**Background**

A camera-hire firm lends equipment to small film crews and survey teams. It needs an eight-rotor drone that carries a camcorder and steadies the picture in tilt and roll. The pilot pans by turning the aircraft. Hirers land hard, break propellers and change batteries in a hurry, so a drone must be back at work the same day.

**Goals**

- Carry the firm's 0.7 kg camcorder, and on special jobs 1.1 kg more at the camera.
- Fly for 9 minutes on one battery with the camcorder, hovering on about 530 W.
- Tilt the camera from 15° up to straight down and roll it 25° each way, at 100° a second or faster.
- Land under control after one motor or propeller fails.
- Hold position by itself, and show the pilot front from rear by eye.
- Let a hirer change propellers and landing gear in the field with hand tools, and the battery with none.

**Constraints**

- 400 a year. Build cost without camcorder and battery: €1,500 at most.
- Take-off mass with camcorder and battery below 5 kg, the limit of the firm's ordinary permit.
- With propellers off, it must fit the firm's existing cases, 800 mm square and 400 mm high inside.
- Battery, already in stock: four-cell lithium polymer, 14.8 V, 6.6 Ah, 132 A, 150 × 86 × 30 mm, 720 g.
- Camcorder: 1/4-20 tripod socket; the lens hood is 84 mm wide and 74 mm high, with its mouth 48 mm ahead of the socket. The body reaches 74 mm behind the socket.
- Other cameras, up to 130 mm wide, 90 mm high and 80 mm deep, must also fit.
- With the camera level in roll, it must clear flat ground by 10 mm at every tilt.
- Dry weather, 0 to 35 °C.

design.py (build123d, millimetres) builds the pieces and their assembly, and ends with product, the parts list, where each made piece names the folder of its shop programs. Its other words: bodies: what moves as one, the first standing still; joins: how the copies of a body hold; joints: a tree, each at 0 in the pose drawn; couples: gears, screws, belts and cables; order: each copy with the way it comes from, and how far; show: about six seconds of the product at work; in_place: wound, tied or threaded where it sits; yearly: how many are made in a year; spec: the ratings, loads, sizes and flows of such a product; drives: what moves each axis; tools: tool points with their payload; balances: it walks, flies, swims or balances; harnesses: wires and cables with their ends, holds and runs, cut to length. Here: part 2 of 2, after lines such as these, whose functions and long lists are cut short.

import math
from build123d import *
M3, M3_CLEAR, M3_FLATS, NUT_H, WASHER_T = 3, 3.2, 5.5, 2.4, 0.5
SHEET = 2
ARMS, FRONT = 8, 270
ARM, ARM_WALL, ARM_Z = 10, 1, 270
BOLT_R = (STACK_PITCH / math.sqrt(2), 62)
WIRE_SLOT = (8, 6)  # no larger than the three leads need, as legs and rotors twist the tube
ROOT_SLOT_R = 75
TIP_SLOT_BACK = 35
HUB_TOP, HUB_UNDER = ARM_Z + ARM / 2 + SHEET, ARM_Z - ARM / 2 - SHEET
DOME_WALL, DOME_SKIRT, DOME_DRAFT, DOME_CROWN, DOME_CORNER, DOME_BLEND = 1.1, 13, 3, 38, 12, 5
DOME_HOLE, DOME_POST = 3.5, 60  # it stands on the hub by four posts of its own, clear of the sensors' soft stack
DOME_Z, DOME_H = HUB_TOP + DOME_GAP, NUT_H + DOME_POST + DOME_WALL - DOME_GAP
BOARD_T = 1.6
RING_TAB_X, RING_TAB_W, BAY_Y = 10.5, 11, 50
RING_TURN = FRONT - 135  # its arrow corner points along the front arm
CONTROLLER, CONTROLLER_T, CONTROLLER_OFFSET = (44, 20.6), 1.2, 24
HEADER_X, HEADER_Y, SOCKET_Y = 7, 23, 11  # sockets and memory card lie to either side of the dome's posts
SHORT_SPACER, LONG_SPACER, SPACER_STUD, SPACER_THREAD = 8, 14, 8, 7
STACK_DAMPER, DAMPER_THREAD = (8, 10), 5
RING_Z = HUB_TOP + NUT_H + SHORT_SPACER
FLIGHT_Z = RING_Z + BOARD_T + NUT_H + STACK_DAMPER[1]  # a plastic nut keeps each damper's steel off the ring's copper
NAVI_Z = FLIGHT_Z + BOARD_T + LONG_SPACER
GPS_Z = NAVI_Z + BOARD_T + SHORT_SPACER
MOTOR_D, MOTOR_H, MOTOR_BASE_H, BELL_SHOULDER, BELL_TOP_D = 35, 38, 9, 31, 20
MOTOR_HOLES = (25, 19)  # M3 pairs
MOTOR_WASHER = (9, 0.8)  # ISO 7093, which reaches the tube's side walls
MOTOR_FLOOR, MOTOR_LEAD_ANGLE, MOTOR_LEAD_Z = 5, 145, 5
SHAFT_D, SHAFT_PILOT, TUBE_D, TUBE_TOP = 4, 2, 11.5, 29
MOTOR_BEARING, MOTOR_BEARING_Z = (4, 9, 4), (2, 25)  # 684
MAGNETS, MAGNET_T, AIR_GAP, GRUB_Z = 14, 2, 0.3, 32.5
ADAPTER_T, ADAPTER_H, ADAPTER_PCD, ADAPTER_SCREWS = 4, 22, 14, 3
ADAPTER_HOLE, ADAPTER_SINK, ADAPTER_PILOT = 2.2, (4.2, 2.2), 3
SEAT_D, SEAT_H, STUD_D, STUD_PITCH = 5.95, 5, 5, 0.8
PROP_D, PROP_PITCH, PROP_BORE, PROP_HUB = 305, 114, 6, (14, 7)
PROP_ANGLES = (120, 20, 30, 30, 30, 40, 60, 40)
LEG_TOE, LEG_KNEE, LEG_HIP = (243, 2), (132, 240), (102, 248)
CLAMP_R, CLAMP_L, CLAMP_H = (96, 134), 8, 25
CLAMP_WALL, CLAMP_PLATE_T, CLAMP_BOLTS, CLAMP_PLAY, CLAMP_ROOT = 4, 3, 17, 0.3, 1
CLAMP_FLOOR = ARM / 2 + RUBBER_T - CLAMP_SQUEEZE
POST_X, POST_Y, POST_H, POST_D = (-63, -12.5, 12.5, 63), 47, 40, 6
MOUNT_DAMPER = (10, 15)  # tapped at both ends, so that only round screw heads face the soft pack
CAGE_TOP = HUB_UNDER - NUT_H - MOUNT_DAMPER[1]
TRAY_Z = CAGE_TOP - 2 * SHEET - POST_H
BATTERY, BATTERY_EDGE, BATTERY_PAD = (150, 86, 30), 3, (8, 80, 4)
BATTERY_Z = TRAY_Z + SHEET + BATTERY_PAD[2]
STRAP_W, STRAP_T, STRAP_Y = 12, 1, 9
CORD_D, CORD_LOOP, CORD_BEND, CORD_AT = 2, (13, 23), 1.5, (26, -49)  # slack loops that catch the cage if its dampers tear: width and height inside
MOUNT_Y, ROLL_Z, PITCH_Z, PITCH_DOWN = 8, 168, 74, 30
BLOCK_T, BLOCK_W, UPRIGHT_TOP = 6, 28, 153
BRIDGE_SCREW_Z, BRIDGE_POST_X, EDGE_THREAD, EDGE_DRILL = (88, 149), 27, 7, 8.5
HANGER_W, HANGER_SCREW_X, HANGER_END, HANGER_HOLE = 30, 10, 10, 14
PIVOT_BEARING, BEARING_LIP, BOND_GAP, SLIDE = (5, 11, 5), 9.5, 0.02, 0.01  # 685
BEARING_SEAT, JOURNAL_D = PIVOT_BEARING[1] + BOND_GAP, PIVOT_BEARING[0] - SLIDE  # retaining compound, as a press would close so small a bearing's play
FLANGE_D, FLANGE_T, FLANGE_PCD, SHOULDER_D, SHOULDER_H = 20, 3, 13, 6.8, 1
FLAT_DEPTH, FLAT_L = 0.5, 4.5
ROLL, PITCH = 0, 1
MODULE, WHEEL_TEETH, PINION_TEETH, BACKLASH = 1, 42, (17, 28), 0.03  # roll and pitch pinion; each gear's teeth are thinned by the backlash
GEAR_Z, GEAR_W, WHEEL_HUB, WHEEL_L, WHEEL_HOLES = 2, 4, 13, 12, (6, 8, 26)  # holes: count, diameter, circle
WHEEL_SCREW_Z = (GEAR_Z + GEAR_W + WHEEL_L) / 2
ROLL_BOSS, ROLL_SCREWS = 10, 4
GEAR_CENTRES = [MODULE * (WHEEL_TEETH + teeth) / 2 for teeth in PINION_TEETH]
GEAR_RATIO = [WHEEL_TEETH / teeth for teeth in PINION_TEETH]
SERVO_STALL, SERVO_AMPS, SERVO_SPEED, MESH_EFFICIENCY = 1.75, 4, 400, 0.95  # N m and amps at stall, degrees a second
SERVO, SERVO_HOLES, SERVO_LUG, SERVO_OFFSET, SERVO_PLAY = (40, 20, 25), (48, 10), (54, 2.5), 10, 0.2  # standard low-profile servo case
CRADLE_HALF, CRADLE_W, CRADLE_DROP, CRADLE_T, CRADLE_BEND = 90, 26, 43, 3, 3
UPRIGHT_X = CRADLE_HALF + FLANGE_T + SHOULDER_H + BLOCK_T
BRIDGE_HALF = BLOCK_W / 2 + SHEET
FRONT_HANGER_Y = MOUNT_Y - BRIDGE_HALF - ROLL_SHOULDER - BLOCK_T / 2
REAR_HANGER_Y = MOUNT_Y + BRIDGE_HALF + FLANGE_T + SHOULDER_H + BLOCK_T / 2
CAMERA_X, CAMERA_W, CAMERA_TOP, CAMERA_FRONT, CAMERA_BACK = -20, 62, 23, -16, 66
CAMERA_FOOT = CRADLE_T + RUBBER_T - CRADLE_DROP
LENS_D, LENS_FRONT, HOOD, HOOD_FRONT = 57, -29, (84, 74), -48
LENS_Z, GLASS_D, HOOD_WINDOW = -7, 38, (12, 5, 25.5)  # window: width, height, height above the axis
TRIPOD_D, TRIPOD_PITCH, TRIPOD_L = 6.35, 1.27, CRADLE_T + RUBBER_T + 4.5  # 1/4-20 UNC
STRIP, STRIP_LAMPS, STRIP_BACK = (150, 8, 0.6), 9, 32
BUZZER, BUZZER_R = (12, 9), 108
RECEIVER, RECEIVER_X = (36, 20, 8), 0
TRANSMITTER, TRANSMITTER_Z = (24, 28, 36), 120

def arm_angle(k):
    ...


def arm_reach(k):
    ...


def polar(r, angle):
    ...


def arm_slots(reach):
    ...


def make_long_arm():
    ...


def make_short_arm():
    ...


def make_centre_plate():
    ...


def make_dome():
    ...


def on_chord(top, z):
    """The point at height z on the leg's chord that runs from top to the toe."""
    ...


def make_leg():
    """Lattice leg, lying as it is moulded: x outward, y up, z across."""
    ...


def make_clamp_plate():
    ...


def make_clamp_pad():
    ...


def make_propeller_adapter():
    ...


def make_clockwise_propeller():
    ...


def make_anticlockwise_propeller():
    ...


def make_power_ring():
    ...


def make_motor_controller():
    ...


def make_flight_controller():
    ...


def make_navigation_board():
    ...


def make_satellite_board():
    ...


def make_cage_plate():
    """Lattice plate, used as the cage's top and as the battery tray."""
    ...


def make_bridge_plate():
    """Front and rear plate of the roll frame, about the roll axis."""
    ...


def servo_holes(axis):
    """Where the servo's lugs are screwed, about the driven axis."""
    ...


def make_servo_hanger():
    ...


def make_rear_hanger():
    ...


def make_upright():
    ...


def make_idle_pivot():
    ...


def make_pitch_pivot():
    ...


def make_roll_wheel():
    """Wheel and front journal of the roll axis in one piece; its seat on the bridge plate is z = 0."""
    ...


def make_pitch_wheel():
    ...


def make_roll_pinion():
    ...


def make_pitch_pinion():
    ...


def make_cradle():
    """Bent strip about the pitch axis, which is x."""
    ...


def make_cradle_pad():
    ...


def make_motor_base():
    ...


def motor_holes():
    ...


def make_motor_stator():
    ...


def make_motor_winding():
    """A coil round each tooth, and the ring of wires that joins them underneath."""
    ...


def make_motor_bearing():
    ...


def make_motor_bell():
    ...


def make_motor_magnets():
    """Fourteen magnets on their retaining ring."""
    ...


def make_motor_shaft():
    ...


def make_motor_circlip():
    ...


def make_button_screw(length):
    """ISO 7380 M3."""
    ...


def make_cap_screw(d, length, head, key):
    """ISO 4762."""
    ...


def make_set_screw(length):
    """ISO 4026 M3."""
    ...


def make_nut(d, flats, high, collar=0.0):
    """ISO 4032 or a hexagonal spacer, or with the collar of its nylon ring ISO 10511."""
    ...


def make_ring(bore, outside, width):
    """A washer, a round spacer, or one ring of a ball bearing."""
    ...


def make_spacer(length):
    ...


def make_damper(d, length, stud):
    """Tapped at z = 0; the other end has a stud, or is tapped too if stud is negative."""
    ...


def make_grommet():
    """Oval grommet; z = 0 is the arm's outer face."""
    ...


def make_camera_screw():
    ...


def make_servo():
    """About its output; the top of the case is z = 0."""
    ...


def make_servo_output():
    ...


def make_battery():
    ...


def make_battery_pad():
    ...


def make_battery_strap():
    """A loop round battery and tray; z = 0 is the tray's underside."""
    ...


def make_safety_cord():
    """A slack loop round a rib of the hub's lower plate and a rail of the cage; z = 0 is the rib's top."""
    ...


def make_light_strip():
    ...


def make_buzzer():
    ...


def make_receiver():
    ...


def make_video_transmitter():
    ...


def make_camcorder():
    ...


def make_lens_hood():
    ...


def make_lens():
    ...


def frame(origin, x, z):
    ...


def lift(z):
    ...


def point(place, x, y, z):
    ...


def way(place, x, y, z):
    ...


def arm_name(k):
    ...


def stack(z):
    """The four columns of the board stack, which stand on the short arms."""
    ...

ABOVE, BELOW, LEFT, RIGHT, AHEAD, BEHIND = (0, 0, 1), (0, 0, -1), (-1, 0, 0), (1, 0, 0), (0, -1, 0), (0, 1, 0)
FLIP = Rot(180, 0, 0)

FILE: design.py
EACH, LONG, SHORT = range(ARMS), range(0, ARMS, 2), range(1, ARMS, 2)
BLUE_ARMS, REAR_ARM = (3, 5), 4
AT_ARM = [Rot(0, 0, arm_angle(k)) * lift(ARM_Z) for k in EACH]
AT_MOTOR = [AT_ARM[k] * Pos(arm_reach(k), 0, ARM / 2) for k in EACH]
AT_MOTOR_SCREW = [motor * Pos(side * MOTOR_HOLES[0] / 2, 0, -ARM) * FLIP for motor in AT_MOTOR for side in (-1, 1)]
AT_ROTOR = [AT_MOTOR[k] * Rot(0, 0, PROP_ANGLES[k] - arm_angle(k)) for k in EACH]
AT_LEG = [Rot(0, 0, arm_angle(k)) * Rot(90, 0, 0) for k in SHORT]
AT_CLAMP = [leg * Pos(r, ARM_Z) for leg in AT_LEG for r in CLAMP_R]
AT_CLAMP_BOLT = [clamp * Pos(0, side * CLAMP_BOLTS / 2) for clamp in AT_CLAMP for side in (-1, 1)]
AT_RING = Rot(0, 0, RING_TURN) * lift(RING_Z)
AT_BAY = [AT_RING * Rot(0, 0, -90 * ((k - 1) // 2)) * Pos(RING_TAB_X, BAY_Y, -CONTROLLER_T) * Rot(0, 0, 0 if k % 2 else 180) * Pos(-CONTROLLER_OFFSET, 0) for k in EACH]
# Hub bolts, z toward the head. The inner ones carry stack and dome, the short arms' outer ones the mount's dampers
AT_INNER_BOLT = [AT_ARM[k] * Pos(BOLT_R[0], 0) * FLIP for k in EACH]
AT_OUTER_BOLT = [AT_ARM[k] * Pos(BOLT_R[1], 0) * FLIP for k in LONG]
AT_MOUNT_BOLT = [AT_ARM[k] * Pos(BOLT_R[1], 0) for k in SHORT]
AT_DOME_POST = [Rot(0, 0, arm_angle(k)) * Pos(BOLT_R[0], 0, HUB_TOP + NUT_H) for k in LONG]
AT_DAMPER_SCREW = [at * lift(CAGE_TOP - SHEET - ARM_Z) * FLIP for at in AT_MOUNT_BOLT]
AT_CORD = [Rot(0, 0, turn) * Pos(*CORD_AT, HUB_UNDER + SHEET) for turn in (0, 180)]
GRIP = ARM / 2 + SHEET
AT_POST = [Pos(x, side * POST_Y, TRAY_Z) for side in (-1, 1) for x in POST_X]
AT_HANGER = [frame((0, FRONT_HANGER_Y - BLOCK_T / 2, ROLL_Z), (1, 0, 0), (0, 1, 0)), frame((0, REAR_HANGER_Y + BLOCK_T / 2, ROLL_Z), (-1, 0, 0), (0, -1, 0))]
AT_UPRIGHT = [frame((side * UPRIGHT_X, MOUNT_Y, PITCH_Z), (0, 0, 1), (-side, 0, 0)) for side in (-1, 1)]
AT_BEARING = [block * lift(BLOCK_T - PIVOT_BEARING[2]) for block in AT_HANGER + AT_UPRIGHT]
AT_JOURNAL_END = [AT_BEARING[n] * FLIP for n in (0, 1, 3)]  # the pitch wheel holds the fourth
# Roll and pitch drive: on the axis at the block's face, z toward the gears, x toward the servo
AT_DRIVE = [AT_HANGER[0] * lift(BLOCK_T), AT_UPRIGHT[0] * FLIP]
AT_SERVO = [AT_DRIVE[axis] * Pos(GEAR_CENTRES[axis], 0) for axis in (ROLL, PITCH)]
AT_PITCH_WHEEL = AT_DRIVE[PITCH] * Rot(0, 0, -PITCH_DOWN)
AT_PINION = [AT_SERVO[axis] * Rot(0, 0, 180 + 180 / PINION_TEETH[axis] + turn * GEAR_RATIO[axis]) for axis, turn in ((ROLL, 0), (PITCH, PITCH_DOWN))]
AT_CRADLE = Pos(0, MOUNT_Y, PITCH_Z) * Rot(PITCH_DOWN, 0, 0)
AT_CAMERA = AT_CRADLE * Pos(CAMERA_X, 0)
# Pivots: roll front, roll rear, pitch left, pitch right
AT_PIVOT = [*[frame((0, MOUNT_Y + side * BRIDGE_HALF, ROLL_Z), (side, 0, 0), (0, side, 0)) for side in (-1, 1)],
            *[AT_CRADLE * frame((side * CRADLE_HALF, 0, 0), (0, 0, -1), (side, 0, 0)) * Rot(0, 0, 180) for side in (-1, 1)]]
BRIDGE_SCREWS = [*[(side * (UPRIGHT_X - BLOCK_T / 2), z) for side in (-1, 1) for z in BRIDGE_SCREW_Z], (-BRIDGE_POST_X, ROLL_Z), (BRIDGE_POST_X, ROLL_Z)]
AT_STRIP = {k: AT_ARM[k] * Pos(arm_reach(k) - STRIP_BACK - STRIP[0] / 2, 0, -ARM / 2) for k in (0, *BLUE_ARMS)}
PROP_Z = MOTOR_H + ADAPTER_T

if __name__ == "__main__":
    long_arm, short_arm, centre_plate, leg, grommet = make_long_arm(), make_short_arm(), make_centre_plate(), make_leg(), make_grommet()
    motor_base, motor_stator, motor_winding, motor_bearing = make_motor_base(), make_motor_stator(), make_motor_winding(), make_motor_bearing()
    motor_bell, motor_magnets, motor_shaft, motor_circlip = make_motor_bell(), make_motor_magnets(), make_motor_shaft(), make_motor_circlip()
    adapter, clockwise, anticlockwise = make_propeller_adapter(), make_clockwise_propeller(), make_anticlockwise_propeller()
    controller, cage_plate, bridge_plate, upright = make_motor_controller(), make_cage_plate(), make_bridge_plate(), make_upright()
    idle_pivot, clamp_plate, servo, servo_output = make_idle_pivot(), make_clamp_plate(), make_servo(), make_servo_output()
    button = {length: make_button_screw(length) for length in (5, 6, 8, 16, 20, 22, 25)}
    adapter_screw, grub_screw = make_cap_screw(2, 6, 3.8, 1.5), make_set_screw(4)
    nut, locknut, propeller_nut = make_nut(M3, M3_FLATS, NUT_H), make_nut(M3, M3_FLATS, NUT_H, 1.6), make_nut(STUD_D, 8, 4.7, 1.5)
    washer, motor_washer, propeller_washer = make_ring(M3_CLEAR, 7, WASHER_T), make_ring(M3_CLEAR, *MOTOR_WASHER), make_ring(5.3, 10, 1)
    inner_ring, outer_ring = make_ring(PIVOT_BEARING[0], 6.9, PIVOT_BEARING[2]), make_ring(7.1, *PIVOT_BEARING[1:])
    cage_post, bridge_post, dome_post = (make_ring(M3, POST_D, length) for length in (POST_H, BLOCK_W, DOME_POST))
    short_spacer, long_spacer = make_spacer(SHORT_SPACER), make_nut(M3, M3_FLATS, LONG_SPACER)
    stack_damper, mount_damper, clamp_pad = make_damper(*STACK_DAMPER, SPACER_STUD), make_damper(*MOUNT_DAMPER, -DAMPER_THREAD), make_clamp_pad()
    light_strip, battery_pad, battery_strap, safety_cord = make_light_strip(), make_battery_pad(), make_battery_strap(), make_safety_cord()
    assembly = Compound(children=[
        *[lift(z) * centre_plate for z in (HUB_UNDER, HUB_TOP - SHEET)],  # Centre plate
        AT_ARM[0] * long_arm,  # Front arm-1
        *[AT_ARM[k] * long_arm for k in LONG[1:]],  # Long arm
        *[AT_ARM[k] * short_arm for k in SHORT],  # Short arm
        *[AT_ARM[k] * Pos(x, ARM / 2) * Rot(-90, 0, 0) * grommet for k in EACH for x in arm_slots(arm_reach(k))],  # Grommet
        *[at * lift(GRIP) * button[20] for at in AT_OUTER_BOLT + AT_MOUNT_BOLT],  # Hub bolt
        *[at * lift(GRIP) * button[22] for at in AT_INNER_BOLT],  # Stack bolt
        *[at * FLIP * lift(GRIP) * washer for at in AT_OUTER_BOLT],  # Hub washer
        *[at * FLIP * lift(GRIP + WASHER_T) * locknut for at in AT_OUTER_BOLT],  # Hub locknut
        *[at * FLIP * lift(GRIP) * nut for at in AT_INNER_BOLT + AT_MOUNT_BOLT],  # Hub nut
        *[at * leg for at in AT_LEG],  # Leg
        *[at * lift(-CLAMP_FLOOR) * clamp_pad for at in AT_CLAMP],  # Clamp pad
        *[at * lift(ARM / 2) * clamp_plate for at in AT_CLAMP],  # Clamp plate
        *[at * lift(ARM / 2 + CLAMP_PLATE_T) * button[25] for at in AT_CLAMP_BOLT],  # Leg bolt
        *[at * FLIP * lift(CLAMP_FLOOR + CLAMP_WALL) * locknut for at in AT_CLAMP_BOLT],  # Leg locknut
        *[at * motor_base for at in AT_MOTOR],  # Motor base
        *[at * motor_stator for at in AT_MOTOR],  # Motor stator
        *[at * motor_winding for at in AT_MOTOR],  # Motor winding
        *[at * lift(z) * motor_bearing for at in AT_MOTOR for z in MOTOR_BEARING_Z],  # Motor bearing
        *[at * motor_bell for at in AT_ROTOR],  # Motor bell
        *[at * motor_magnets for at in AT_ROTOR],  # Motor magnets
        *[at * motor_shaft for at in AT_ROTOR],  # Motor shaft
        *[at * motor_circlip for at in AT_ROTOR],  # Motor circlip
        *[at * Pos(-SHAFT_D / 2 - 4, 0, GRUB_Z) * Rot(0, -90, 0) * grub_screw for at in AT_ROTOR],  # Motor grub screw
        *[at * motor_washer for at in AT_MOTOR_SCREW],  # Motor washer
        *[at * lift(MOTOR_WASHER[1]) * washer for at in AT_MOTOR_SCREW],  # Spring washer
        *[at * lift(MOTOR_WASHER[1] + WASHER_T) * button[16] for at in AT_MOTOR_SCREW],  # Motor screw
        *[at * lift(MOTOR_H) * adapter for at in AT_ROTOR],  # Propeller adapter
        *[at * hole * lift(PROP_Z - ADAPTER_SINK[1]) * adapter_screw for at in AT_ROTOR for hole in PolarLocations(ADAPTER_PCD / 2, ADAPTER_SCREWS)],  # Adapter screw
        *[AT_ROTOR[k] * lift(PROP_Z + PROP_HUB[1] / 2) * clockwise for k in LONG],  # Clockwise propeller
        *[AT_ROTOR[k] * lift(PROP_Z + PROP_HUB[1] / 2) * anticlockwise for k in SHORT],  # Anticlockwise propeller
        *[at * lift(PROP_Z + PROP_HUB[1]) * propeller_washer for at in AT_ROTOR],  # Propeller washer
        *[at * lift(PROP_Z + PROP_HUB[1] + 1) * propeller_nut for at in AT_ROTOR],  # Propeller nut
        *[at * short_spacer for at in stack(HUB_TOP + NUT_H)],  # Short spacer
        AT_RING * make_power_ring(),  # Power ring-1
        *[at * controller for at in AT_BAY],  # Motor controller
        *[at * nut for at in stack(RING_Z + BOARD_T)],  # Plastic nut
        *[at * stack_damper for at in stack(RING_Z + BOARD_T + NUT_H)],  # Stack damper
        lift(FLIGHT_Z) * make_flight_controller(),  # Flight controller-1
        *[at * long_spacer for at in stack(FLIGHT_Z + BOARD_T)],  # Long spacer
        *[at * FLIP * short_spacer for at in stack(GPS_Z)],  # Short spacer
        lift(NAVI_Z) * make_navigation_board(),  # Navigation board-1
        lift(GPS_Z) * make_satellite_board(),  # Satellite board-1
        *[at * button[8] for at in stack(GPS_Z + BOARD_T)],  # Stack screw
        *[at * dome_post for at in AT_DOME_POST],  # Dome post
        lift(DOME_Z) * make_dome(),  # Dome-1
        *[at * lift(DOME_POST + DOME_WALL) * washer for at in AT_DOME_POST],  # Dome washer
        *[at * lift(DOME_POST + DOME_WALL + WASHER_T) * button[8] for at in AT_DOME_POST],  # Dome screw
        AT_STRIP[0] * light_strip,  # Red light strip-1
        *[AT_STRIP[k] * light_strip for k in BLUE_ARMS],  # Blue light strip
        AT_ARM[REAR_ARM] * Pos(BUZZER_R, 0, -ARM / 2) * make_buzzer(),  # Buzzer-1
        *[at * FLIP * lift(GRIP + NUT_H) * mount_damper for at in AT_MOUNT_BOLT],  # Mount damper
        *[at * washer for at in AT_DAMPER_SCREW],  # Damper washer
        *[at * lift(WASHER_T) * button[6] for at in AT_DAMPER_SCREW],  # Damper screw
        *[at * safety_cord for at in AT_CORD],  # Safety cord
        *[lift(z) * cage_plate for z in (CAGE_TOP - SHEET, TRAY_Z)],  # Cage plate
        *[at * lift(SHEET) * cage_post for at in AT_POST],  # Cage post
        *[at * end * button[8] for end in (lift(POST_H + 2 * SHEET), FLIP) for at in AT_POST],  # Cage screw
        *[Pos(x, 0, TRAY_Z + SHEET) * battery_pad for x in (POST_X[0], 0, POST_X[-1])],  # Battery pad
        lift(BATTERY_Z) * make_battery(),  # Battery-1
        *[Pos(0, side * STRAP_Y, TRAY_Z) * battery_strap for side in (-1, 1)],  # Battery strap
        Pos(RECEIVER_X, REAR_HANGER_Y, CAGE_TOP) * make_receiver(),  # Receiver-1
        AT_HANGER[0] * make_servo_hanger(),  # Servo hanger-1
        AT_HANGER[1] * make_rear_hanger(),  # Rear hanger-1
        *[Pos(side * HANGER_SCREW_X, y, TRAY_Z + SHEET) * button[8] for y in (FRONT_HANGER_Y, REAR_HANGER_Y) for side in (-1, 1)],  # Hanger screw
        *[at * outer_ring for at in AT_BEARING],  # Bearing outer ring
        *[at * inner_ring for at in AT_BEARING],  # Bearing inner ring
        *[at * washer for at in AT_JOURNAL_END],  # End washer
        *[at * lift(WASHER_T) * button[6] for at in AT_JOURNAL_END],  # End screw
        *[at * servo for at in AT_SERVO],  # Servo
        *[at * Pos(x, y, -BLOCK_T - SERVO_LUG[1]) * FLIP * button[8] for axis, at in enumerate(AT_DRIVE) for x, y in servo_holes(axis)],  # Servo screw
        *[at * servo_output for at in AT_PINION],  # Servo output
        AT_PINION[ROLL] * lift(GEAR_Z) * make_roll_pinion(),  # Roll pinion-1
        AT_PINION[PITCH] * lift(GEAR_Z) * make_pitch_pinion(),  # Pitch pinion-1
        *[at * lift(GEAR_Z + GEAR_W) * washer for at in AT_PINION],  # Pinion washer
        *[at * lift(GEAR_Z + GEAR_W + WASHER_T) * button[6] for at in AT_PINION],  # Pinion screw
        AT_PIVOT[0] * make_roll_wheel(),  # Roll wheel-1
        *[AT_PIVOT[0] * hole * lift(-SHEET) * FLIP * button[8] for hole in PolarLocations(FLANGE_PCD / 2, ROLL_SCREWS)],  # Wheel screw
        AT_PITCH_WHEEL * make_pitch_wheel(),  # Pitch wheel-1
        AT_PITCH_WHEEL * Pos(0, JOURNAL_D / 2 - FLAT_DEPTH + 4, WHEEL_SCREW_Z) * Rot(-90, 0, 0) * grub_screw,  # Set screw-1
        AT_PIVOT[2] * make_pitch_pivot(),  # Pitch pivot-1
        *[at * idle_pivot for at in AT_PIVOT[1::2]],  # Idle pivot
        *[AT_PIVOT[1] * Pos(side * FLANGE_PCD / 2, 0, -SHEET) * FLIP * button[5] for side in (-1, 1)],  # Pivot screw
        *[at * Pos(side * FLANGE_PCD / 2, 0, -CRADLE_T) * FLIP * button[6] for at in AT_PIVOT[2:] for side in (-1, 1)],  # Cradle screw
        *[Pos(0, y, ROLL_Z) * Rot(90, 0, 0) * bridge_plate for y in (MOUNT_Y - BLOCK_W / 2, MOUNT_Y + BRIDGE_HALF)],  # Bridge plate
        *[Pos(side * BRIDGE_POST_X, MOUNT_Y + BLOCK_W / 2, ROLL_Z) * Rot(90, 0, 0) * bridge_post for side in (-1, 1)],  # Bridge post
        *[frame((x, MOUNT_Y + side * BRIDGE_HALF, z), (1, 0, 0), (0, side, 0)) * button[8] for side in (-1, 1) for x, z in BRIDGE_SCREWS],  # Bridge screw
        *[at * upright for at in AT_UPRIGHT],  # Upright
        Pos(UPRIGHT_X, MOUNT_Y, TRANSMITTER_Z) * make_video_transmitter(),  # Video transmitter-1
        AT_CRADLE * make_cradle(),  # Cradle-1
        AT_CRADLE * lift(CRADLE_T - CRADLE_DROP) * make_cradle_pad(),  # Cradle pad-1
        AT_CAMERA * make_camcorder(),  # Camcorder-1
        AT_CAMERA * make_lens_hood(),  # Lens hood-1
        AT_CAMERA * Pos(0, LENS_FRONT + 8, LENS_Z) * Rot(90, 0, 0) * make_lens(),  # Lens-1
        AT_CAMERA * lift(-CRADLE_DROP) * FLIP * make_camera_screw(),  # Camera screw-1
    ])


# ---------------------------------------------------------------- wiring
# Rails
#   VBAT 14.8 V, battery to power ring by AWG8 and the XT90 pair, the only isolator: 36 A in hover, 51 A with the payload, 68 A with all drives at their rated torque
#     With all eight windings at their limit the bridges run at 78% duty and take 125 A for seconds, of the pack's 132 A
# no fuse or cut-off lies before motor controllers or flight controller; the latter measures the pack and warns by buzzer
#   OUTLET1 to OUTLET4 14.8 V, the ring's resettable fuses F1 to F4 of 0.5 A: lights and video transmitter
#   SERVO 14.8 V, the ring's fuse F5 of 3 A and the harness "Servo supply": 1.1 A at the servos' rated torque, 3.3 A from a flat pack with both stalled
#   +5V 1 A, flight controller's U2 on VBAT: processor, receiver, navigation and satellite boards, buzzer
#   +5V_ROLL and +5V_PITCH 4 A each, flight controller's U20 and U30 on SERVO: one servo each, 4 A at stall
# Loads
#   Motor n: motor controller n, harness "Motor n", 9 A in the winding in hover, held to 20 A by the shunt; no brake, and back-EMF in place of an encoder
#   Roll and pitch servo, each with its potentiometer: flight controller J3 and J4, harnesses "Roll servo" and "Pitch servo"
#   Gyros, accelerometer, barometer: on the flight controller; compass and satellite receiver: harnesses "Navigation link" and "Satellite link"
#   Lights, buzzer, video transmitter: pads of the ring, harnesses of those names
#   Stop: the pilot's stick command reaches J5 by the harness "Receiver"; the controllers also stop when the "Bus link" falls silent

def socket(board, ref, **more):
    return {"board": board, "ref": ref, **more}


def tie(on, at, along):
    return {"tie": on, "at": list(at), "along": list(along)}


def tape(on, at, along):
    return {"by": "tape", "on": on, "at": list(at), "along": list(along)}


def motor_harness(k):
    """The three leads loop from the motor into the arm's side, and rise through the hub to the controller. Two are crossed for the short arms' rotors, which turn the other way."""
    arm_point = lambda *p: point(AT_ARM[k], *p)
    reach, exit_way = arm_reach(k), polar(1, MOTOR_LEAD_ANGLE)
    slot = reach - TIP_SLOT_BACK
    through = [(slot + 11, 16, 5), (slot + 2, 10, 0), (slot, ARM / 2, 0), (slot - 5, -0.5, 0), *[(r, 0, 0) for r in range(slot - 16, ROOT_SLOT_R + 30, -30)],
               (ROOT_SLOT_R + 16, 0, 0), (ROOT_SLOT_R + 5, -0.5, 0), (ROOT_SLOT_R, ARM / 2, 0), (ROOT_SLOT_R - 3, 11, 0)]
    over = [(66, 19, 6), (65, 19, 19), (57, 13, 28)] if k % 2 else [(68, 22, 5), (65, 28, 17), (59, 24, 28)]
    phases = (("A", 1), ("B>C", 3), ("C>B", 2)) if k % 2 else (("A", 1), ("B", 2), ("C", 3))
    return {"name": f"Motor {k + 1}", "after": f"Motor screw-{2 * k + 2}",
            "ends": {"motor": {"on": f"Motor base-{k + 1}", "by": "lead", "at": point(AT_MOTOR[k], *polar(MOTOR_D / 2, MOTOR_LEAD_ANGLE), MOTOR_LEAD_Z), "out": way(AT_ARM[k], *exit_way, 0)},
                     "pads": socket(f"Motor controller-{k + 1}", "J2", out=ABOVE, after="@power board")},
            "runs": [{"via": ["motor", LEAD_LENGTH[k % 2], *[arm_point(*p) for p in (*through, *over)], "pads"], "dressed": True}],
            "wires": [[phase, f"motor.{n}", f"pads.{pad}", "AWG18 silicone black", 12] for n, (phase, pad) in enumerate(phases, 1)]}


def board_link(name, after, first, second, length, points, *wires):
    return {"name": name, "after": after, "ends": {"a": socket(*first), "b": socket(*second)}, "runs": [["a", length, *points, "b"]],
            "wires": [[net, f"a.{n}", f"b.{n}", f"AWG28 {colour}", amps] for n, (net, colour, amps) in enumerate(wires, 1)]}


def three_wires(supply, signal, amps, gauge):
    """A servo lead: ground, supply, signal."""
    return [[net, f"unit.{n}", f"plug.{n}", f"AWG{gauge} flex {colour}", a] for n, (net, colour, a) in enumerate((("GND", "brown", amps), (supply, "red", amps), (signal, "orange", 0.01)), 1)]


def two_wires(plus, amps):
    return [[plus, "pads.1", "unit.1", "AWG26 silicone red", amps], ["GND", "pads.2", "unit.2", "AWG26 silicone black", amps]]


def light_harness(name, strip, k, outlet, lengths, points):
    """From the ring's outer pads down through the hub and along the long arm's underside or the short arm's side."""
    arm_point = lambda *p: point(AT_ARM[k], *p)
    start = arm_reach(k) - STRIP_BACK - STRIP[0]
    ties = [(110, 0, -ARM / 2 - 1.2), (start - 25, 0, -ARM / 2 - 1.2)] if k in LONG else [(sum(CLAMP_R) / 2, ARM / 2 + 1.2, 0)]
    run = ["pads", lengths[0], *[arm_point(*p) for p in points], "t0"]
    run += [lengths[1], "t1", lengths[2], "unit"] if k in LONG else [lengths[1], arm_point(CLAMP_R[1], 11, 0), arm_point(148, 6, -7), "unit"]
    return {"name": name, "after": "@power board",
            "ends": {"pads": socket("Power ring-1", f"J{3 + outlet}", out=BELOW),
                     "unit": {"on": strip, "by": "solder", "at": arm_point(start, 0, -ARM / 2 - 1.2), "out": way(AT_ARM[k], -1, 0, 0), "row": way(AT_ARM[k], 0, 1, 0), "pitch": 3}},
            "holds": {f"t{n}": tie(arm_name(k), arm_point(*at), way(AT_ARM[k], 1, 0, 0)) for n, at in enumerate(ties)},
            "runs": [run], "wires": two_wires(f"OUTLET{outlet}", 0.06)}


def bonded(*via):
    return {"via": list(via), "cover": "bonded"}


BESIDE_POST = POST_Y + POST_D / 2 + 1.4
BEHIND_BRIDGE, BEFORE_BRIDGE = MOUNT_Y + BRIDGE_HALF + 1.4, MOUNT_Y - BRIDGE_HALF - 1.4
SERVO_LEAD = (SERVO_OFFSET - SERVO[0] / 2, 0, 4 - SERVO[2])
PLUG_WAY, PACK_AMPS = (0.5, 0, -0.866), 68
BATTERY_PLUG = {"by": "XT90", "amps": 90, "mm2": 8.7, "at": [117, -28, 186], "row": BEHIND}  # its solder cups take AWG8
LEAD_LENGTH = (444, 341)
POST_TIE_Z = BATTERY_Z + BATTERY[2] + 1

HARNESSES = [
    *[motor_harness(k) for k in EACH],
    # Soldered to the bare ring on the bench, and fed down through the hub's opening as the ring goes on
    {"name": "Power lead", "after": "Power ring-1",
     "ends": {"pads": socket("Power ring-1", "J1", out=BELOW), "plug": {**BATTERY_PLUG, "out": PLUG_WAY, "mates": "Battery lead.plug", "after": "Battery-1"}},
     "holds": {"cage": {**tie("Cage plate-1", (54, 0, CAGE_TOP + 5.6), RIGHT), "after": "@cage"}},
     "runs": [["pads", 76, [11, 11, 268], [28, 7, 251.5], "cage", 240, [105, -16, 244], [140, -28, 212], [163, -28, 168], [156, -28, 138], [135, -28, 150], "plug"]],
     "wires": [["VBAT", "pads.1", "plug.1", "AWG8 silicone red", PACK_AMPS], ["GND", "pads.2", "plug.2", "AWG8 silicone black", PACK_AMPS]]},
    {"name": "Battery lead", "after": "Battery-1",
     "ends": {"pack": {"on": "Battery-1", "by": "lead", "at": [BATTERY[0] / 2, -28, BATTERY_Z + 18], "out": RIGHT},
              "plug": {**BATTERY_PLUG, "out": [-v for v in PLUG_WAY], "mates": "Power lead.plug"}},
     "runs": [["pack", 42, "plug"]],
     "wires": [["VBAT", "pack.1", "plug.1", "AWG8 silicone red", PACK_AMPS], ["GND", "pack.2", "plug.2", "AWG8 silicone black", PACK_AMPS]]},
    board_link("Bus link", "Flight controller-1", ("Power ring-1", "J2"), ("Flight controller-1", "J1"), 34, [[44, -18, FLIGHT_Z - 2], [38, -13, FLIGHT_Z + 3]],
               ("BUZZER", "white", 0.03), ("GND", "black", 0.15), ("SDA", "green", 0.01), ("VBAT", "red", 0.15), ("SCL", "yellow", 0.01)),
    {"name": "Servo supply", "after": "Power ring-1",
     "ends": {"pads": socket("Power ring-1", "J8", out=ABOVE), "plug": socket("Flight controller-1", "J6", after="Flight controller-1")},
     "runs": [["pads", 35, [33, 10, RING_Z + 8], [40, 12, FLIGHT_Z - 1], "plug"]],
     "wires": [["GND", "pads.1", "plug.1", "AWG22 silicone black", 1.1], ["SERVO", "pads.2", "plug.2", "AWG22 silicone red", 1.1]]},
    board_link("Navigation link", "Navigation board-1", ("Flight controller-1", "J2"), ("Navigation board-1", "J1"), 30, [[-38, SOCKET_Y, NAVI_Z - 4]],
               ("+5V", "red", 0.15), ("GND", "black", 0.15), ("TO_NAVI", "green", 0.01), ("FROM_NAVI", "yellow", 0.01)),
    board_link("Satellite link", "Satellite board-1", ("Navigation board-1", "J2"), ("Satellite board-1", "J1"), 25, [[38, -SOCKET_Y, GPS_Z - 4]],
               ("+5V", "red", 0.05), ("GND", "black", 0.05), ("POSITION", "yellow", 0.01), ("SETTINGS", "green", 0.01)),
    light_harness("Red light", "Red light strip-1", 0, 1, (72, 134, 23), [(69, -14, 0), (76, -12, -12), (92, -4, -9)]),
    light_harness("Left blue light", "Blue light strip-1", 3, 2, (100, 55), [(59, 39, 0), (64, 34, -12), (80, 22, -10), (96, 12, 0)]),
    light_harness("Right blue light", "Blue light strip-2", 5, 3, (100, 55), [(59, 39, 0), (64, 34, -12), (80, 22, -10), (96, 12, 0)]),
    {"name": "Buzzer", "after": "@power board",
     "ends": {"pads": socket("Power ring-1", "J3", out=BELOW, after="Power ring-1"), "unit": {"on": "Buzzer-1", "by": "lead", "at": [0, BUZZER_R - BUZZER[0] / 2, HUB_UNDER - 1.5], "out": AHEAD}},
     "holds": {"tape": tape("Centre plate-1", (21, 51, HUB_UNDER - 1.2), (-0.38, 0.92, 0))},
     "runs": [["pads", 100, [33, -15, 272], [32, -11, 261.5], [28, 10, 261], "tape", 60, "unit"]], "wires": two_wires("BUZZER", 0.03)},
    {"name": "Receiver", "after": "@cage",
     "ends": {"unit": {"on": "Receiver-1", "by": "lead", "at": [RECEIVER_X + RECEIVER[0] / 2, REAR_HANGER_Y, CAGE_TOP + 4], "out": RIGHT},
              "plug": socket("Flight controller-1", "J5")},  # JST PH 3, which can't change places with a servo's plug
     "runs": [bonded("unit", 105, [27, 33, 256], [18, 36, 268], [10, 33, 284], [7, 32, 296], [7, 34, 314], [7, 29, 321], "plug")], "wires": three_wires("+5V", "PPM", 0.07, 26)},
    # The last 31 mm of the core are bare of the screen: a quarter wave at 2.4 GHz
    {"name": "Aerial", "after": "@cage",
     "ends": {"unit": {"on": "Receiver-1", "by": "lead", "at": [RECEIVER_X + RECEIVER[0] / 2, REAR_HANGER_Y - 7, CAGE_TOP + 4], "out": RIGHT},
              "tip": {"by": "open", "at": point(AT_LEG[2], 177, 57, 0), "out": way(AT_LEG[2], 0.3, 1, 0)}},
     "holds": {f"t{n}": tie("Leg-3", point(AT_LEG[2], on_chord(LEG_HIP, z)[0] - 2.8, z, 0), way(AT_LEG[2], 0.5, -0.87, 0)) for n, z in enumerate((195, 128))},
     "runs": [["unit", 145, [55, 30, 252], [70, 62, 244], "t0", 80, "t1", 80, point(AT_LEG[2], 181, 90, 0), "tip"]],
     "cables": [{"kind": "RG178 50 ohm coax", "d": 1.8, "from": "unit", "to": "tip", "amps": 0.01}]},
    {"name": "Roll servo", "after": "@mount",
     "ends": {"unit": {"on": "Servo-1", "by": "lead", "at": point(AT_SERVO[0], *SERVO_LEAD), "out": way(AT_SERVO[0], -1, 0, 0)}, "plug": socket("Flight controller-1", "J3", keyed="marked ROLL")},
     "holds": {"post": tie("Cage post-3", (POST_X[2], -BESIDE_POST, POST_TIE_Z), ABOVE)},
     "runs": [bonded("unit", 80, [10, -49, 180], [12.5, -53, 202], "post", 120, [12.5, -52, 250], [14, -40, 262], [10, -33, 284], [7, -32, 296], [7, -34, 322], [7, -29, 329], "plug")],
     "wires": three_wires("+5V_ROLL", "ROLL", SERVO_AMPS / 3, 24)},
    {"name": "Pitch servo", "after": "@mount",
     "ends": {"unit": {"on": "Servo-2", "by": "lead", "at": point(AT_SERVO[1], *SERVO_LEAD), "out": way(AT_SERVO[1], -1, 0, 0)}, "plug": socket("Flight controller-1", "J4", keyed="marked PITCH")},
     "holds": {"shoulder": tie("Bridge plate-2", (-62, BEHIND_BRIDGE, 153), (0.87, 0, 0.5)), "bridge": tie("Bridge plate-2", (-32, BEHIND_BRIDGE, 160), RIGHT),
               "post": tie("Cage post-6", (POST_X[1], BESIDE_POST, POST_TIE_Z), ABOVE)},
     "runs": [bonded("unit", 90, [-79, 15, 90], [-79, 25, 102], [-78, 26, 134], "shoulder", 33, "bridge", 115, [-20, 40, 158], [-13, 54, 175], [-12.5, 53, 202], "post", 120,
                     [-12.5, 52, 250], [-14, 43, 260], [-10, 33, 284], [-7, 32, 296], [-7, 34, 322], [-7, 29, 329], "plug")],
     "wires": three_wires("+5V_PITCH", "PITCH", SERVO_AMPS / 3, 24)},

    {"name": "Transmitter supply", "after": "@mount",
     "ends": {"pads": socket("Power ring-1", "J7", out=BELOW),
              "unit": {"on": "Video transmitter-1", "by": "JST PH 2", "at": [UPRIGHT_X + 10, MOUNT_Y + 8, TRANSMITTER_Z + TRANSMITTER[2] / 2], "out": ABOVE, "row": BEHIND}},
     "holds": {"post": tie("Cage post-7", (POST_X[2], BESIDE_POST, POST_TIE_Z), BELOW), "bridge": tie("Bridge plate-2", (32, BEHIND_BRIDGE, 160), RIGHT),
               "shoulder": tape("Bridge plate-2", (84, BEHIND_BRIDGE, 150), RIGHT)},
     "runs": [["pads", 150, [69, -14, 270], [62, -19, 256], [50, -12, 248], [32, 40, 249], [16, 51, 251], "post"],
              {"via": ["post", 115, [12.5, 54, 202], [13, 54, 175], [20, 40, 158], "bridge"], "cover": "braid"},
              ["bridge", 55, "shoulder", 45, [103, 25, 157], "unit"]], "wires": two_wires("OUTLET4", 0.14)},
    # The camera's own video plug has the size of a micro USB plug, but not its pins
    {"name": "Video", "after": "Camera screw-1",
     "ends": {"camera": {"on": "Camcorder-1", "by": "micro USB", "at": point(AT_CAMERA, -CAMERA_W / 2, 42, -18), "out": LEFT, "row": way(AT_CAMERA, 0, 1, 0)},
              "unit": {"on": "Video transmitter-1", "by": "JST GH 2", "at": [UPRIGHT_X + 10, MOUNT_Y - 8, TRANSMITTER_Z + TRANSMITTER[2] / 2], "out": ABOVE, "row": BEHIND}},
     "holds": {"upright": tie("Bridge plate-2", (-97, BEHIND_BRIDGE, 129), ABOVE), "left": tie("Bridge plate-1", (-62, BEFORE_BRIDGE, 153), (0.87, 0, 0.5)),
               "right": tie("Bridge plate-1", (62, BEFORE_BRIDGE, 153), (0.87, 0, -0.5)), **{name: tape("Bridge plate-1", (x, BEFORE_BRIDGE, 159), RIGHT) for name, x in (("m1", -28), ("m2", 28))}},
     "runs": [{"via": ["camera", 245, [-76, 58, 66], [-79, 60, 40], [-90, 60, 20], [-112, 60, 14], [-134, 60, 43], [-122, 54, 80], "upright", 230,
                       [-108, 24, 160], [-134, 4, 192], [-148, -12, 176], [-125, -14, 146], [-88, -12, 142], "left", 37, "m1", 60, [0, -10, 155], "m2", 37, "right", 70, [88, -11, 150], [104, -8, 157], "unit"], "cover": "twisted"}],
     "wires": [["VIDEO", "camera.1", "unit.1", "AWG26 silicone orange", 0.02], ["VIDEO_GND", "camera.2", "unit.2", "AWG26 silicone black", 0.02]]},
]


# ---------------------------------------------------------------- product

def copies(name, first, last=None):
    """Names of copies 1 to first, or first to last."""
    return [f"{name}-{n}" for n in (range(first, last + 1) if last else range(1, first + 1))]


def made(folder, material, finish):
    return {"folder": folder, "material": material, "finish": finish}


def bought(name, material, finish, grams, *threads, **more):
    return {"bought": name, "material": material, "finish": finish, "grams": grams, **({"threads": list(threads)} if threads else {}), **more}


def thread(z0, z1, male=False, at=(0, 0), d=M3, pitch=0.5):
    return {"male": male, "d": d, "pitch": pitch, "from": [*at, z0], "to": [*at, z1]}


def put(names, way, travel=30):
    return {"put": [names] if isinstance(names, str) else names, "from": list(way), "travel": travel}


def group(name, *steps):
    return {"group": name, "steps": list(steps)}


def motor_fixed(k):
    return [f"Motor {part}-{k + 1}" for part in ("base", "stator", "winding")] + copies("Motor bearing", 2 * k + 1, 2 * k + 2)


def motor_turning(k):
    return [f"Motor {part}-{k + 1}" for part in ("bell", "magnets", "shaft", "circlip", "grub screw")]


def propeller_name(k):
    return f"{'Anticlockwise' if k % 2 else 'Clockwise'} propeller-{k // 2 + 1}"


def bearing(n):
    return [f"Bearing outer ring-{n}", f"Bearing inner ring-{n}"]


def servo_steps(n, gear, gear_side):
    """A servo goes into its block from behind, and gets its pinion from the other side."""
    behind = [-v for v in gear_side]
    return [put([f"Servo-{n}", f"Servo output-{n}"], behind), put(copies("Servo screw", 4 * n - 3, 4 * n), behind),
            *[put(part, gear_side) for part in (gear, f"Pinion washer-{n}", f"Pinion screw-{n}")]]


LAMINATE, RUBBER, BLACK, ANODISED, STEEL = "phenolic laminate", "rubber EPDM", "black plastic", "black anodised", "blackened steel"
OUTRUNNER = "brushless outrunner motor MK3638, 770 rpm/V, 14.8 V 20 A 350 W"
SERVO_NAME = f"low-profile digital servo 40 x 20 x 25, 5 V, {SERVO_STALL} N m at stall, {SERVO_SPEED} degrees a second, 180 degrees of travel"
GIMBAL = ((ROLL, "roll"), (PITCH, "pitch"))
CAMCORDER = "HD camcorder with lens hood"

product = {
    "name": "Octocopter camera drone",
    "yearly": 400,
    "pieces": {
        "Centre plate": made("centre_plate", LAMINATE, BLACK),
        "Front arm": made("long_arm", "aluminium 6063-T6", "#8c1616 anodised"),
        "Long arm": made("long_arm", "aluminium 6063-T6", ANODISED),
        "Short arm": made("short_arm", "aluminium 6063-T6", ANODISED),
        "Leg": made("leg", "PA6-GF30", BLACK),
        "Clamp plate": made("clamp_plate", "aluminium 5052-H32", ANODISED),
        "Clamp pad": made("clamp_pad", RUBBER, "black rubber"),
        "Cradle pad": made("cradle_pad", RUBBER, "black rubber"),
        "Dome": made("dome", "PETG", "#b4b8bc plastic"),
        "Propeller adapter": made("propeller_adapter", "aluminium 7075-T6", ANODISED),
        "Clockwise propeller": made("clockwise_propeller", "PA6-GF30", "dark grey plastic"),
        "Anticlockwise propeller": made("anticlockwise_propeller", "PA6-GF30", "dark grey plastic"),
        "Power ring": made("power_ring", "FR4", BLACK),
        "Motor controller": made("motor_controller", "FR4", BLACK),
        "Flight controller": made("flight_controller", "FR4", BLACK),
        "Navigation board": made("navigation_board", "FR4", BLACK),
        "Satellite board": made("satellite_board", "FR4", BLACK),
        "Cage plate": made("cage_plate", LAMINATE, BLACK),
        "Bridge plate": made("bridge_plate", LAMINATE, BLACK),
        "Servo hanger": made("servo_hanger", "aluminium 6061-T6", ANODISED),
        "Rear hanger": made("rear_hanger", "aluminium 6061-T6", ANODISED),
        "Upright": made("upright", "aluminium 6061-T6", ANODISED),
        "Roll wheel": made("roll_wheel", "aluminium 7075-T6", ANODISED),
        "Pitch pivot": made("pitch_pivot", "aluminium 7075-T6", "aluminium"),
        "Idle pivot": made("idle_pivot", "aluminium 7075-T6", "aluminium"),
        "Pitch wheel": made("pitch_wheel", "aluminium 6061-T6", ANODISED),
        "Roll pinion": made("roll_pinion", "brass C360", "brass"),
        "Pitch pinion": made("pitch_pinion", "brass C360", "brass"),
        "Cradle": made("cradle", "aluminium 5052-H32", ANODISED),
        "Motor base": bought(OUTRUNNER, "aluminium", ANODISED, 15, *[thread(0, MOTOR_FLOOR, at=at) for at in motor_holes()]),
        "Motor stator": bought(OUTRUNNER, "electrical steel", "#4c7a4c paint", 32),
        "Motor winding": bought(OUTRUNNER, "copper", "copper", 17),
        "Motor bearing": bought(OUTRUNNER, "bearing steel 100Cr6", "steel", 1),
        "Motor bell": bought(OUTRUNNER, "steel", "black paint", 28, *[thread(MOTOR_H, MOTOR_H - 5, at=polar(ADAPTER_PCD / 2, 360 * n / ADAPTER_SCREWS), d=2, pitch=0.4) for n in range(ADAPTER_SCREWS)]),
        "Motor magnets": bought(OUTRUNNER, "neodymium", "nickel", 17),
        "Motor shaft": bought(OUTRUNNER, "stainless steel 420", "steel", 3.8),
        "Motor circlip": bought(OUTRUNNER, "spring steel", STEEL, 0.1),
        "Motor grub screw": bought(OUTRUNNER, "steel", STEEL, 0.2),
        "Servo": bought(SERVO_NAME, "PA6-GF30", BLACK, 42),
        "Servo output": bought(SERVO_NAME, "steel", "steel", 3, thread(GEAR_Z + GEAR_W - 0.2, GEAR_Z + GEAR_W - 7)),
        "Bearing outer ring": {"bought": "BEARING 685"},
        "Bearing inner ring": {"bought": "BEARING 685"},
        "Hub bolt": {"bought": "ISO7380 M3x20"},
        "Stack bolt": {"bought": "ISO7380 M3x22"},
        "Hub washer": {"bought": "ISO7089 M3"},
        "Hub locknut": {"bought": "ISO10511 M3"},
        "Hub nut": {"bought": "ISO4032 M3"},
        "Leg bolt": {"bought": "ISO7380 M3x25", "finish": STEEL},
        "Leg locknut": {"bought": "ISO10511 M3", "finish": STEEL},
        "Motor screw": {"bought": "ISO7380 M3x16", "finish": STEEL},
        "Motor washer": bought("large washer ISO 7093 M3", "steel", STEEL, 0.35),
        "Spring washer": {"bought": "DIN137 M3", "finish": STEEL},
        "Adapter screw": {"bought": "ISO4762 M2x6"},
        "Propeller washer": {"bought": "ISO7089 M5", "finish": STEEL},
        "Propeller nut": {"bought": "ISO7040 M5", "finish": STEEL},
        "Cage screw": {"bought": "ISO7380 M3x8", "finish": STEEL},
        "Damper screw": {"bought": "ISO7380 M3x6", "finish": STEEL},
        "Damper washer": {"bought": "ISO7089 M3", "finish": STEEL},
        "Hanger screw": {"bought": "ISO7380 M3x8", "finish": STEEL},
        "Servo screw": {"bought": "ISO7380 M3x8", "finish": STEEL},
        "Bridge screw": {"bought": "ISO7380 M3x8"},
        "Pinion screw": {"bought": "ISO7380 M3x6"},
        "Pinion washer": {"bought": "ISO7089 M3"},
        "Pivot screw": {"bought": "ISO7380 M3x5", "finish": STEEL},
        "Cradle screw": {"bought": "ISO7380 M3x6", "finish": STEEL},
        "Wheel screw": {"bought": "ISO7380 M3x8", "finish": STEEL},
        "End screw": {"bought": "ISO7380 M3x6", "finish": STEEL},
        "End washer": {"bought": "ISO7089 M3", "finish": STEEL},
        "Set screw": {"bought": "ISO4026 M3x4"},
        "Dome washer": {"bought": "NYLON M3"},
        "Dome screw": bought("polyamide button head screw M3 x 8", "PA6", "white plastic", 0.1, thread(0, -8, True)),
        "Stack screw": bought("polyamide button head screw M3 x 8", "PA6", "white plastic", 0.1, thread(0, -8, True)),
        "Dome post": bought("round polyamide spacer M3 x 60, tapped through", "PA6-GF30", BLACK, 1.7, thread(0, DOME_POST)),
        "Plastic nut": bought("polyamide nut M3", "PA6", "white plastic", 0.1, thread(0, NUT_H)),
        "Short spacer": bought("polyamide spacer M3 x 8, male-female", "PA6", BLACK, 0.3, thread(0, SPACER_THREAD), thread(SHORT_SPACER, SHORT_SPACER + SPACER_STUD, True)),
        "Long spacer": bought("polyamide spacer M3 x 14, tapped through", "PA6", BLACK, 0.4, thread(0, LONG_SPACER)),
        # The dampers' studs and threaded ends are steel, bonded to the rubber
        "Stack damper": bought("vibration damper M3, 8 x 10, male-female", "rubber NR", "black rubber", 1.5, thread(0, DAMPER_THREAD), thread(STACK_DAMPER[1], STACK_DAMPER[1] + SPACER_STUD, True)),
        "Mount damper": bought("vibration damper M3, 10 x 15, female-female", "rubber NR", "black rubber", 2.5, thread(0, DAMPER_THREAD), thread(MOUNT_DAMPER[1], MOUNT_DAMPER[1] - DAMPER_THREAD)),
        "Cage post": bought("round polyamide spacer M3 x 40, tapped through", "PA6-GF30", BLACK, 1.1, thread(0, POST_H)),
        "Bridge post": bought("round aluminium spacer M3 x 28, tapped through", "aluminium", ANODISED, 1.6, thread(0, BLOCK_W)),
        "Grommet": bought(f"oval grommet {WIRE_SLOT[0]} x {WIRE_SLOT[1]} for {ARM_WALL} mm wall", "rubber EPDM", "black rubber", 0.1),
        "Battery": bought("lithium polymer battery 4S 14.8 V 6600 mAh 20C, flat pack", "pouch cells", "#d0d0cc plastic", 720),
        "Battery pad": bought("self-adhesive foam strip 8 x 4", "foam", "black rubber", 0.3),
        "Battery strap": bought("hook-and-loop strap 12 x 420", "fabric", "black fabric", 3),
        "Safety cord": bought("braided polyester cord 2 mm, tied in a loop", "fabric", "black fabric", 0.3),
        "Red light strip": bought("self-adhesive LED strip, red, 14.8 V 0.9 W", "flexible circuit", "#ff3c14 plastic", 2),
        "Blue light strip": bought("self-adhesive LED strip, blue, 14.8 V 0.9 W", "flexible circuit", "#1e32ff plastic", 2),
        "Buzzer": bought("buzzer 12 mm, 5 V 30 mA, with leads", "ABS", BLACK, 2),
        "Receiver": bought("radio receiver 2.4 GHz with sum signal and telemetry, 5 V 70 mA", "ABS", BLACK, 10),
        "Video transmitter": bought("video transmitter 5.8 GHz with patch aerial, 14.8 V 2 W", "aluminium", ANODISED, 25),
        "Camcorder": bought(CAMCORDER, "PC-ABS", "#26282c plastic", 650, thread(CAMERA_FOOT, CAMERA_FOOT + 6, d=TRIPOD_D, pitch=TRIPOD_PITCH)),
        "Lens hood": bought(CAMCORDER, "PC-ABS", BLACK, 25),
        "Lens": bought(CAMCORDER, "glass", "#101820 plastic", 15),
        "Camera screw": bought("knurled camera screw 1/4-20", "aluminium", ANODISED, 7, thread(0, -TRIPOD_L, True, d=TRIPOD_D, pitch=TRIPOD_PITCH)),
    },
    "bodies": {
        "airframe": ["Centre plate-1"],
        **{f"rotor {k + 1}": [*motor_turning(k), propeller_name(k), *[f"Propeller {part}-{k + 1}" for part in ("adapter", "washer", "nut")],
                              *copies("Adapter screw", ADAPTER_SCREWS * k + 1, ADAPTER_SCREWS * (k + 1))] for k in EACH},
        "roll frame": [*copies("Bridge plate", 2), *copies("Bridge post", 2), *copies("Bridge screw", 12), *copies("Upright", 2), "Roll wheel-1", "Idle pivot-1",
                       *copies("Pivot screw", 2), *copies("Wheel screw", ROLL_SCREWS), *copies("Bearing inner ring", 2), *copies("Bearing outer ring", 3, 4),
                       *copies("End washer", 2), *copies("End screw", 2), "Servo-2", *copies("Servo screw", 5, 8), "Video transmitter-1"],
        "cradle": ["Cradle-1", "Cradle pad-1", "Pitch pivot-1", "Idle pivot-2", *copies("Cradle screw", 4), "Pitch wheel-1", "Set screw-1", *copies("Bearing inner ring", 3, 4),
                   "End washer-3", "End screw-3", "Camcorder-1", "Lens hood-1", "Lens-1", "Camera screw-1"],
        **{f"{name} pinion": [f"{name.title()} pinion-1", *[f"{part}-{axis + 1}" for part in ("Servo output", "Pinion washer", "Pinion screw")]] for axis, name in GIMBAL},
    },
    # Screws and plain nuts on metal threads take medium-strength threadlocker, which has no join
    "joins": [
        *[[f"Leg-{k // 2 + 1}", arm_name(k), "clamp"] for k in SHORT],
        *[[f"Grommet-{2 * k + n}", arm_name(k), "snap"] for k in EACH for n in (1, 2)],
        *[[name, "Power ring-1", "solder"] for name in copies("Motor controller", ARMS)],
        *[[f"Bearing outer ring-{n}", block, "glue"] for n, block in enumerate(("Servo hanger-1", "Rear hanger-1", "Upright-1", "Upright-2"), 1)],
        # These stick by their adhesive backs or by foam tape, and peel off
        ["Red light strip-1", "Front arm-1", "glue"],
        *[[f"Blue light strip-{n}", arm_name(k), "glue"] for n, k in enumerate(BLUE_ARMS, 1)],
        ["Buzzer-1", arm_name(REAR_ARM), "glue"],
        ["Receiver-1", "Cage plate-1", "glue"],
        ["Cradle pad-1", "Cradle-1", "glue"],
        *[[name, f"Leg-{n // 2 + 1}", "glue"] for n, name in enumerate(copies("Clamp pad", 8))],
        ["Video transmitter-1", "Upright-2", "glue"],
        *[[name, "Cage plate-2", "glue"] for name in copies("Battery pad", 3)],
        # The straps close by hook and loop
        *[[name, held, "tie"] for name in copies("Battery strap", 2) for held in ("Battery-1", "Cage plate-2")],
        # The cords' loops would take the load; the glue only keeps them in place on the hub
        *[[name, "Centre plate-1", "glue"] for name in copies("Safety cord", 2)],
    ],
    "joints": [
        *[{"name": f"rotor {k + 1}", "type": "hinge", "on": "airframe", "moves": f"rotor {k + 1}", "at": point(AT_MOTOR[k], 0, 0, TUBE_TOP / 2), "axis": ABOVE if k % 2 else BELOW} for k in EACH],
        {"name": "roll", "type": "hinge", "on": "airframe", "moves": "roll frame", "at": [0, MOUNT_Y, ROLL_Z], "axis": BEHIND, "range": [-30, 30]},
        # From 20 degrees up to straight down; with the roll frame level, the hood clears the ground by 13 mm at the least
        {"name": "pitch", "type": "hinge", "on": "roll frame", "moves": "cradle", "at": [0, MOUNT_Y, PITCH_Z], "axis": RIGHT, "range": [-20 - PITCH_DOWN, 90 - PITCH_DOWN]},
        {"name": "roll servo", "type": "hinge", "on": "airframe", "moves": "roll pinion", "at": point(AT_SERVO[0], 0, 0, 0), "axis": BEHIND},
        {"name": "pitch servo", "type": "hinge", "on": "roll frame", "moves": "pitch pinion", "at": point(AT_SERVO[1], 0, 0, 0), "axis": RIGHT},
    ],
    "couples": [{"follows": f"{name} servo", "drive": name, "ratio": -GEAR_RATIO[axis], "between": [f"{name.title()} pinion-1", f"{name.title()} wheel-1"]} for axis, name in GIMBAL],
    "drives": [
        # 0.0124 N m an amp; the motor may run at 8,000 rpm, and this propeller takes its 20 A at about 6,600
        *[{"joint": f"rotor {k + 1}", "by": [f"Motor stator-{k + 1}", f"Motor magnets-{k + 1}"], "rated": 0.17, "peak": 0.25, "speed": 48000} for k in EACH],
        # A servo gives a third of its stall torque without end, at 1.3 A, and two thirds while it moves, at 2.7 A; at stall it takes all that its own regulator gives
        *[{"joint": name, "by": [f"Servo-{axis + 1}", f"Servo output-{axis + 1}"], "speed": int(SERVO_SPEED / GEAR_RATIO[axis]),
           **{word: round(thirds / 3 * SERVO_STALL * GEAR_RATIO[axis] * MESH_EFFICIENCY, 2) for word, thirds in (("rated", 1), ("peak", 2))}} for axis, name in GIMBAL],
    ],
    "tools": [{"on": "Cradle-1", "at": point(AT_CAMERA, 0, 0, 0), "payload_kg": 1.1}],
    "balances": True,
    "harnesses": HARNESSES,
    "order": [
        # The lower plate lies on a flat jig, on the heads of twelve bolts, which stand up as pins for the arms
        {"put": ["Centre plate-1"]},
        put(copies("Stack bolt", 8) + copies("Hub bolt", 4), BELOW),
        *[step for k in EACH for step in (
            group(f"arm {k + 1}", {"put": [arm_name(k)]}, put(copies("Grommet", 2 * k + 1, 2 * k + 2), way(AT_ARM[k], 0, 1, 0), 10),
                  put(motor_fixed(k) + motor_turning(k), ABOVE), *[put(copies(part, 2 * k + 1, 2 * k + 2), BELOW) for part in ("Motor washer", "Spring washer", "Motor screw")]),
            put(f"@arm {k + 1}", ABOVE))],
        put("Centre plate-2", ABOVE),
        put(copies("Hub washer", 4), ABOVE),
        put(copies("Hub locknut", 4) + copies("Hub nut", 8), ABOVE),
        put(copies("Hub bolt", 5, 8), ABOVE),
        put(copies("Hub nut", 9, 12), BELOW),
        *[step for n, leg in enumerate(AT_LEG) for step in (
            group(f"leg {n + 1}", {"put": [f"Leg-{n + 1}"]}, put(copies("Clamp pad", 2 * n + 1, 2 * n + 2), way(leg, 0, 0, 1), 15)),
            put(f"@leg {n + 1}", way(leg, 0, 0, -1), 15), put(copies("Clamp plate", 2 * n + 1, 2 * n + 2), way(leg, 0, 0, 1), 10),
            put(copies("Leg bolt", 4 * n + 1, 4 * n + 4), way(leg, 0, 0, 1), 24), put(copies("Leg locknut", 4 * n + 1, 4 * n + 4), way(leg, 0, 0, -1), 10))],
        put(["Red light strip-1", *copies("Blue light strip", 2), "Buzzer-1"], BELOW, 10),
        put(copies("Short spacer", 4), ABOVE),
        group("power board", {"put": ["Power ring-1"]}, put(copies("Motor controller", ARMS), BELOW)),
        put("@power board", ABOVE),
        put(copies("Plastic nut", 4), ABOVE),
        put(copies("Stack damper", 4), ABOVE),
        put("Flight controller-1", ABOVE),
        put(copies("Mount damper", 4), BELOW),
        group("cage", {"put": ["Cage plate-1"]}, put(copies("Cage post", 8), BELOW), put(copies("Cage screw", 8), ABOVE), put("Receiver-1", ABOVE)),
        put("@cage", BELOW),
        put(copies("Damper washer", 4), BELOW),
        put(copies("Damper screw", 4), BELOW),
        {"put": copies("Safety cord", 2), "in_place": "wound"},
        group("left upright", {"put": ["Upright-1"]}, put(bearing(3), RIGHT), *servo_steps(2, "Pitch pinion-1", LEFT)),
        group("right upright", {"put": ["Upright-2"]}, put(bearing(4), LEFT), put("Video transmitter-1", RIGHT)),
        group("front bridge", {"put": ["Bridge plate-1"]}, put("Roll wheel-1", AHEAD), put(copies("Wheel screw", ROLL_SCREWS), BEHIND)),
        group("rear bridge", {"put": ["Bridge plate-2"]}, put("Idle pivot-1", BEHIND), put(copies("Pivot screw", 2), AHEAD),
              put(copies("Bridge post", 2), AHEAD), put(copies("Bridge screw", 11, 12), BEHIND)),
        group("front hanger", {"put": ["Servo hanger-1"]}, put(bearing(1), BEHIND), *servo_steps(1, "Roll pinion-1", BEHIND)),
        group("rear hanger", {"put": ["Rear hanger-1"]}, put(bearing(2), AHEAD)),
        group("mount", {"put": ["Cradle-1"]}, put("Cradle pad-1", way(AT_CRADLE, 0, 0, 1)),
              put("Pitch pivot-1", LEFT), put(copies("Cradle screw", 2), RIGHT), put("Idle pivot-2", RIGHT), put(copies("Cradle screw", 3, 4), LEFT),
              put("@left upright", LEFT), put("@right upright", RIGHT), put("Pitch wheel-1", LEFT), put("Set screw-1", way(AT_PITCH_WHEEL, 0, 1, 0)),
              put("@rear bridge", BEHIND, 40), put(copies("Bridge screw", 7, 10), BEHIND), put("@front bridge", AHEAD), put(copies("Bridge screw", 6), AHEAD),
              put("@front hanger", AHEAD), put("@rear hanger", BEHIND),
              *[put(f"End {part}-{n}", side) for n, side in enumerate((AHEAD, BEHIND, RIGHT), 1) for part in ("washer", "screw")],
              put("Cage plate-2", ABOVE), put(copies("Hanger screw", 4), ABOVE), put(copies("Battery pad", 3), ABOVE)),
        put("@mount", BELOW),
        put(copies("Cage screw", 9, 16), BELOW, 12),
        put(copies("Long spacer", 4), ABOVE),
        put("Navigation board-1", ABOVE),
        put(copies("Short spacer", 5, 8), ABOVE),
        put("Satellite board-1", ABOVE),
        put(copies("Stack screw", 4), ABOVE),
        put(copies("Dome post", 4), ABOVE, 70),
        put("Dome-1", ABOVE, 70),
        put(copies("Dome washer", 4), ABOVE),
        put(copies("Dome screw", 4), ABOVE),
        put(["Camcorder-1", "Lens hood-1", "Lens-1"], way(AT_CRADLE, 0, -1, 0), 120),
        put("Camera screw-1", way(AT_CRADLE, 0, 0, -1), 12),
        put("Battery-1", RIGHT, 160),
        {"put": copies("Battery strap", 2), "in_place": "wound"},
        put(copies("Propeller adapter", ARMS), ABOVE),
        put(copies("Adapter screw", ARMS * ADAPTER_SCREWS), ABOVE),
        put([propeller_name(k) for k in EACH], ABOVE),
        put(copies("Propeller washer", ARMS), ABOVE),
        put(copies("Propeller nut", ARMS), ABOVE),
    ],
    "show": [{"move": {**{f"rotor {k + 1}": 1080 * n for k in EACH}, "roll": roll, "pitch": pitch}, "seconds": 1.2, "steady": True, "light": True}
             for n, (roll, pitch) in enumerate(((0, -50), (22, -30), (-22, -30), (0, 60), (0, 0)), 1)],
    # Mass, power and time with battery and camera, before any further payload; the mass is an estimate from its parts
    "spec": {"grams": 4100, "volts": 14.8, "watts": 530, "run_hours": 0.15, "mates": [["Camcorder-1", "1/4-20"]]},
}
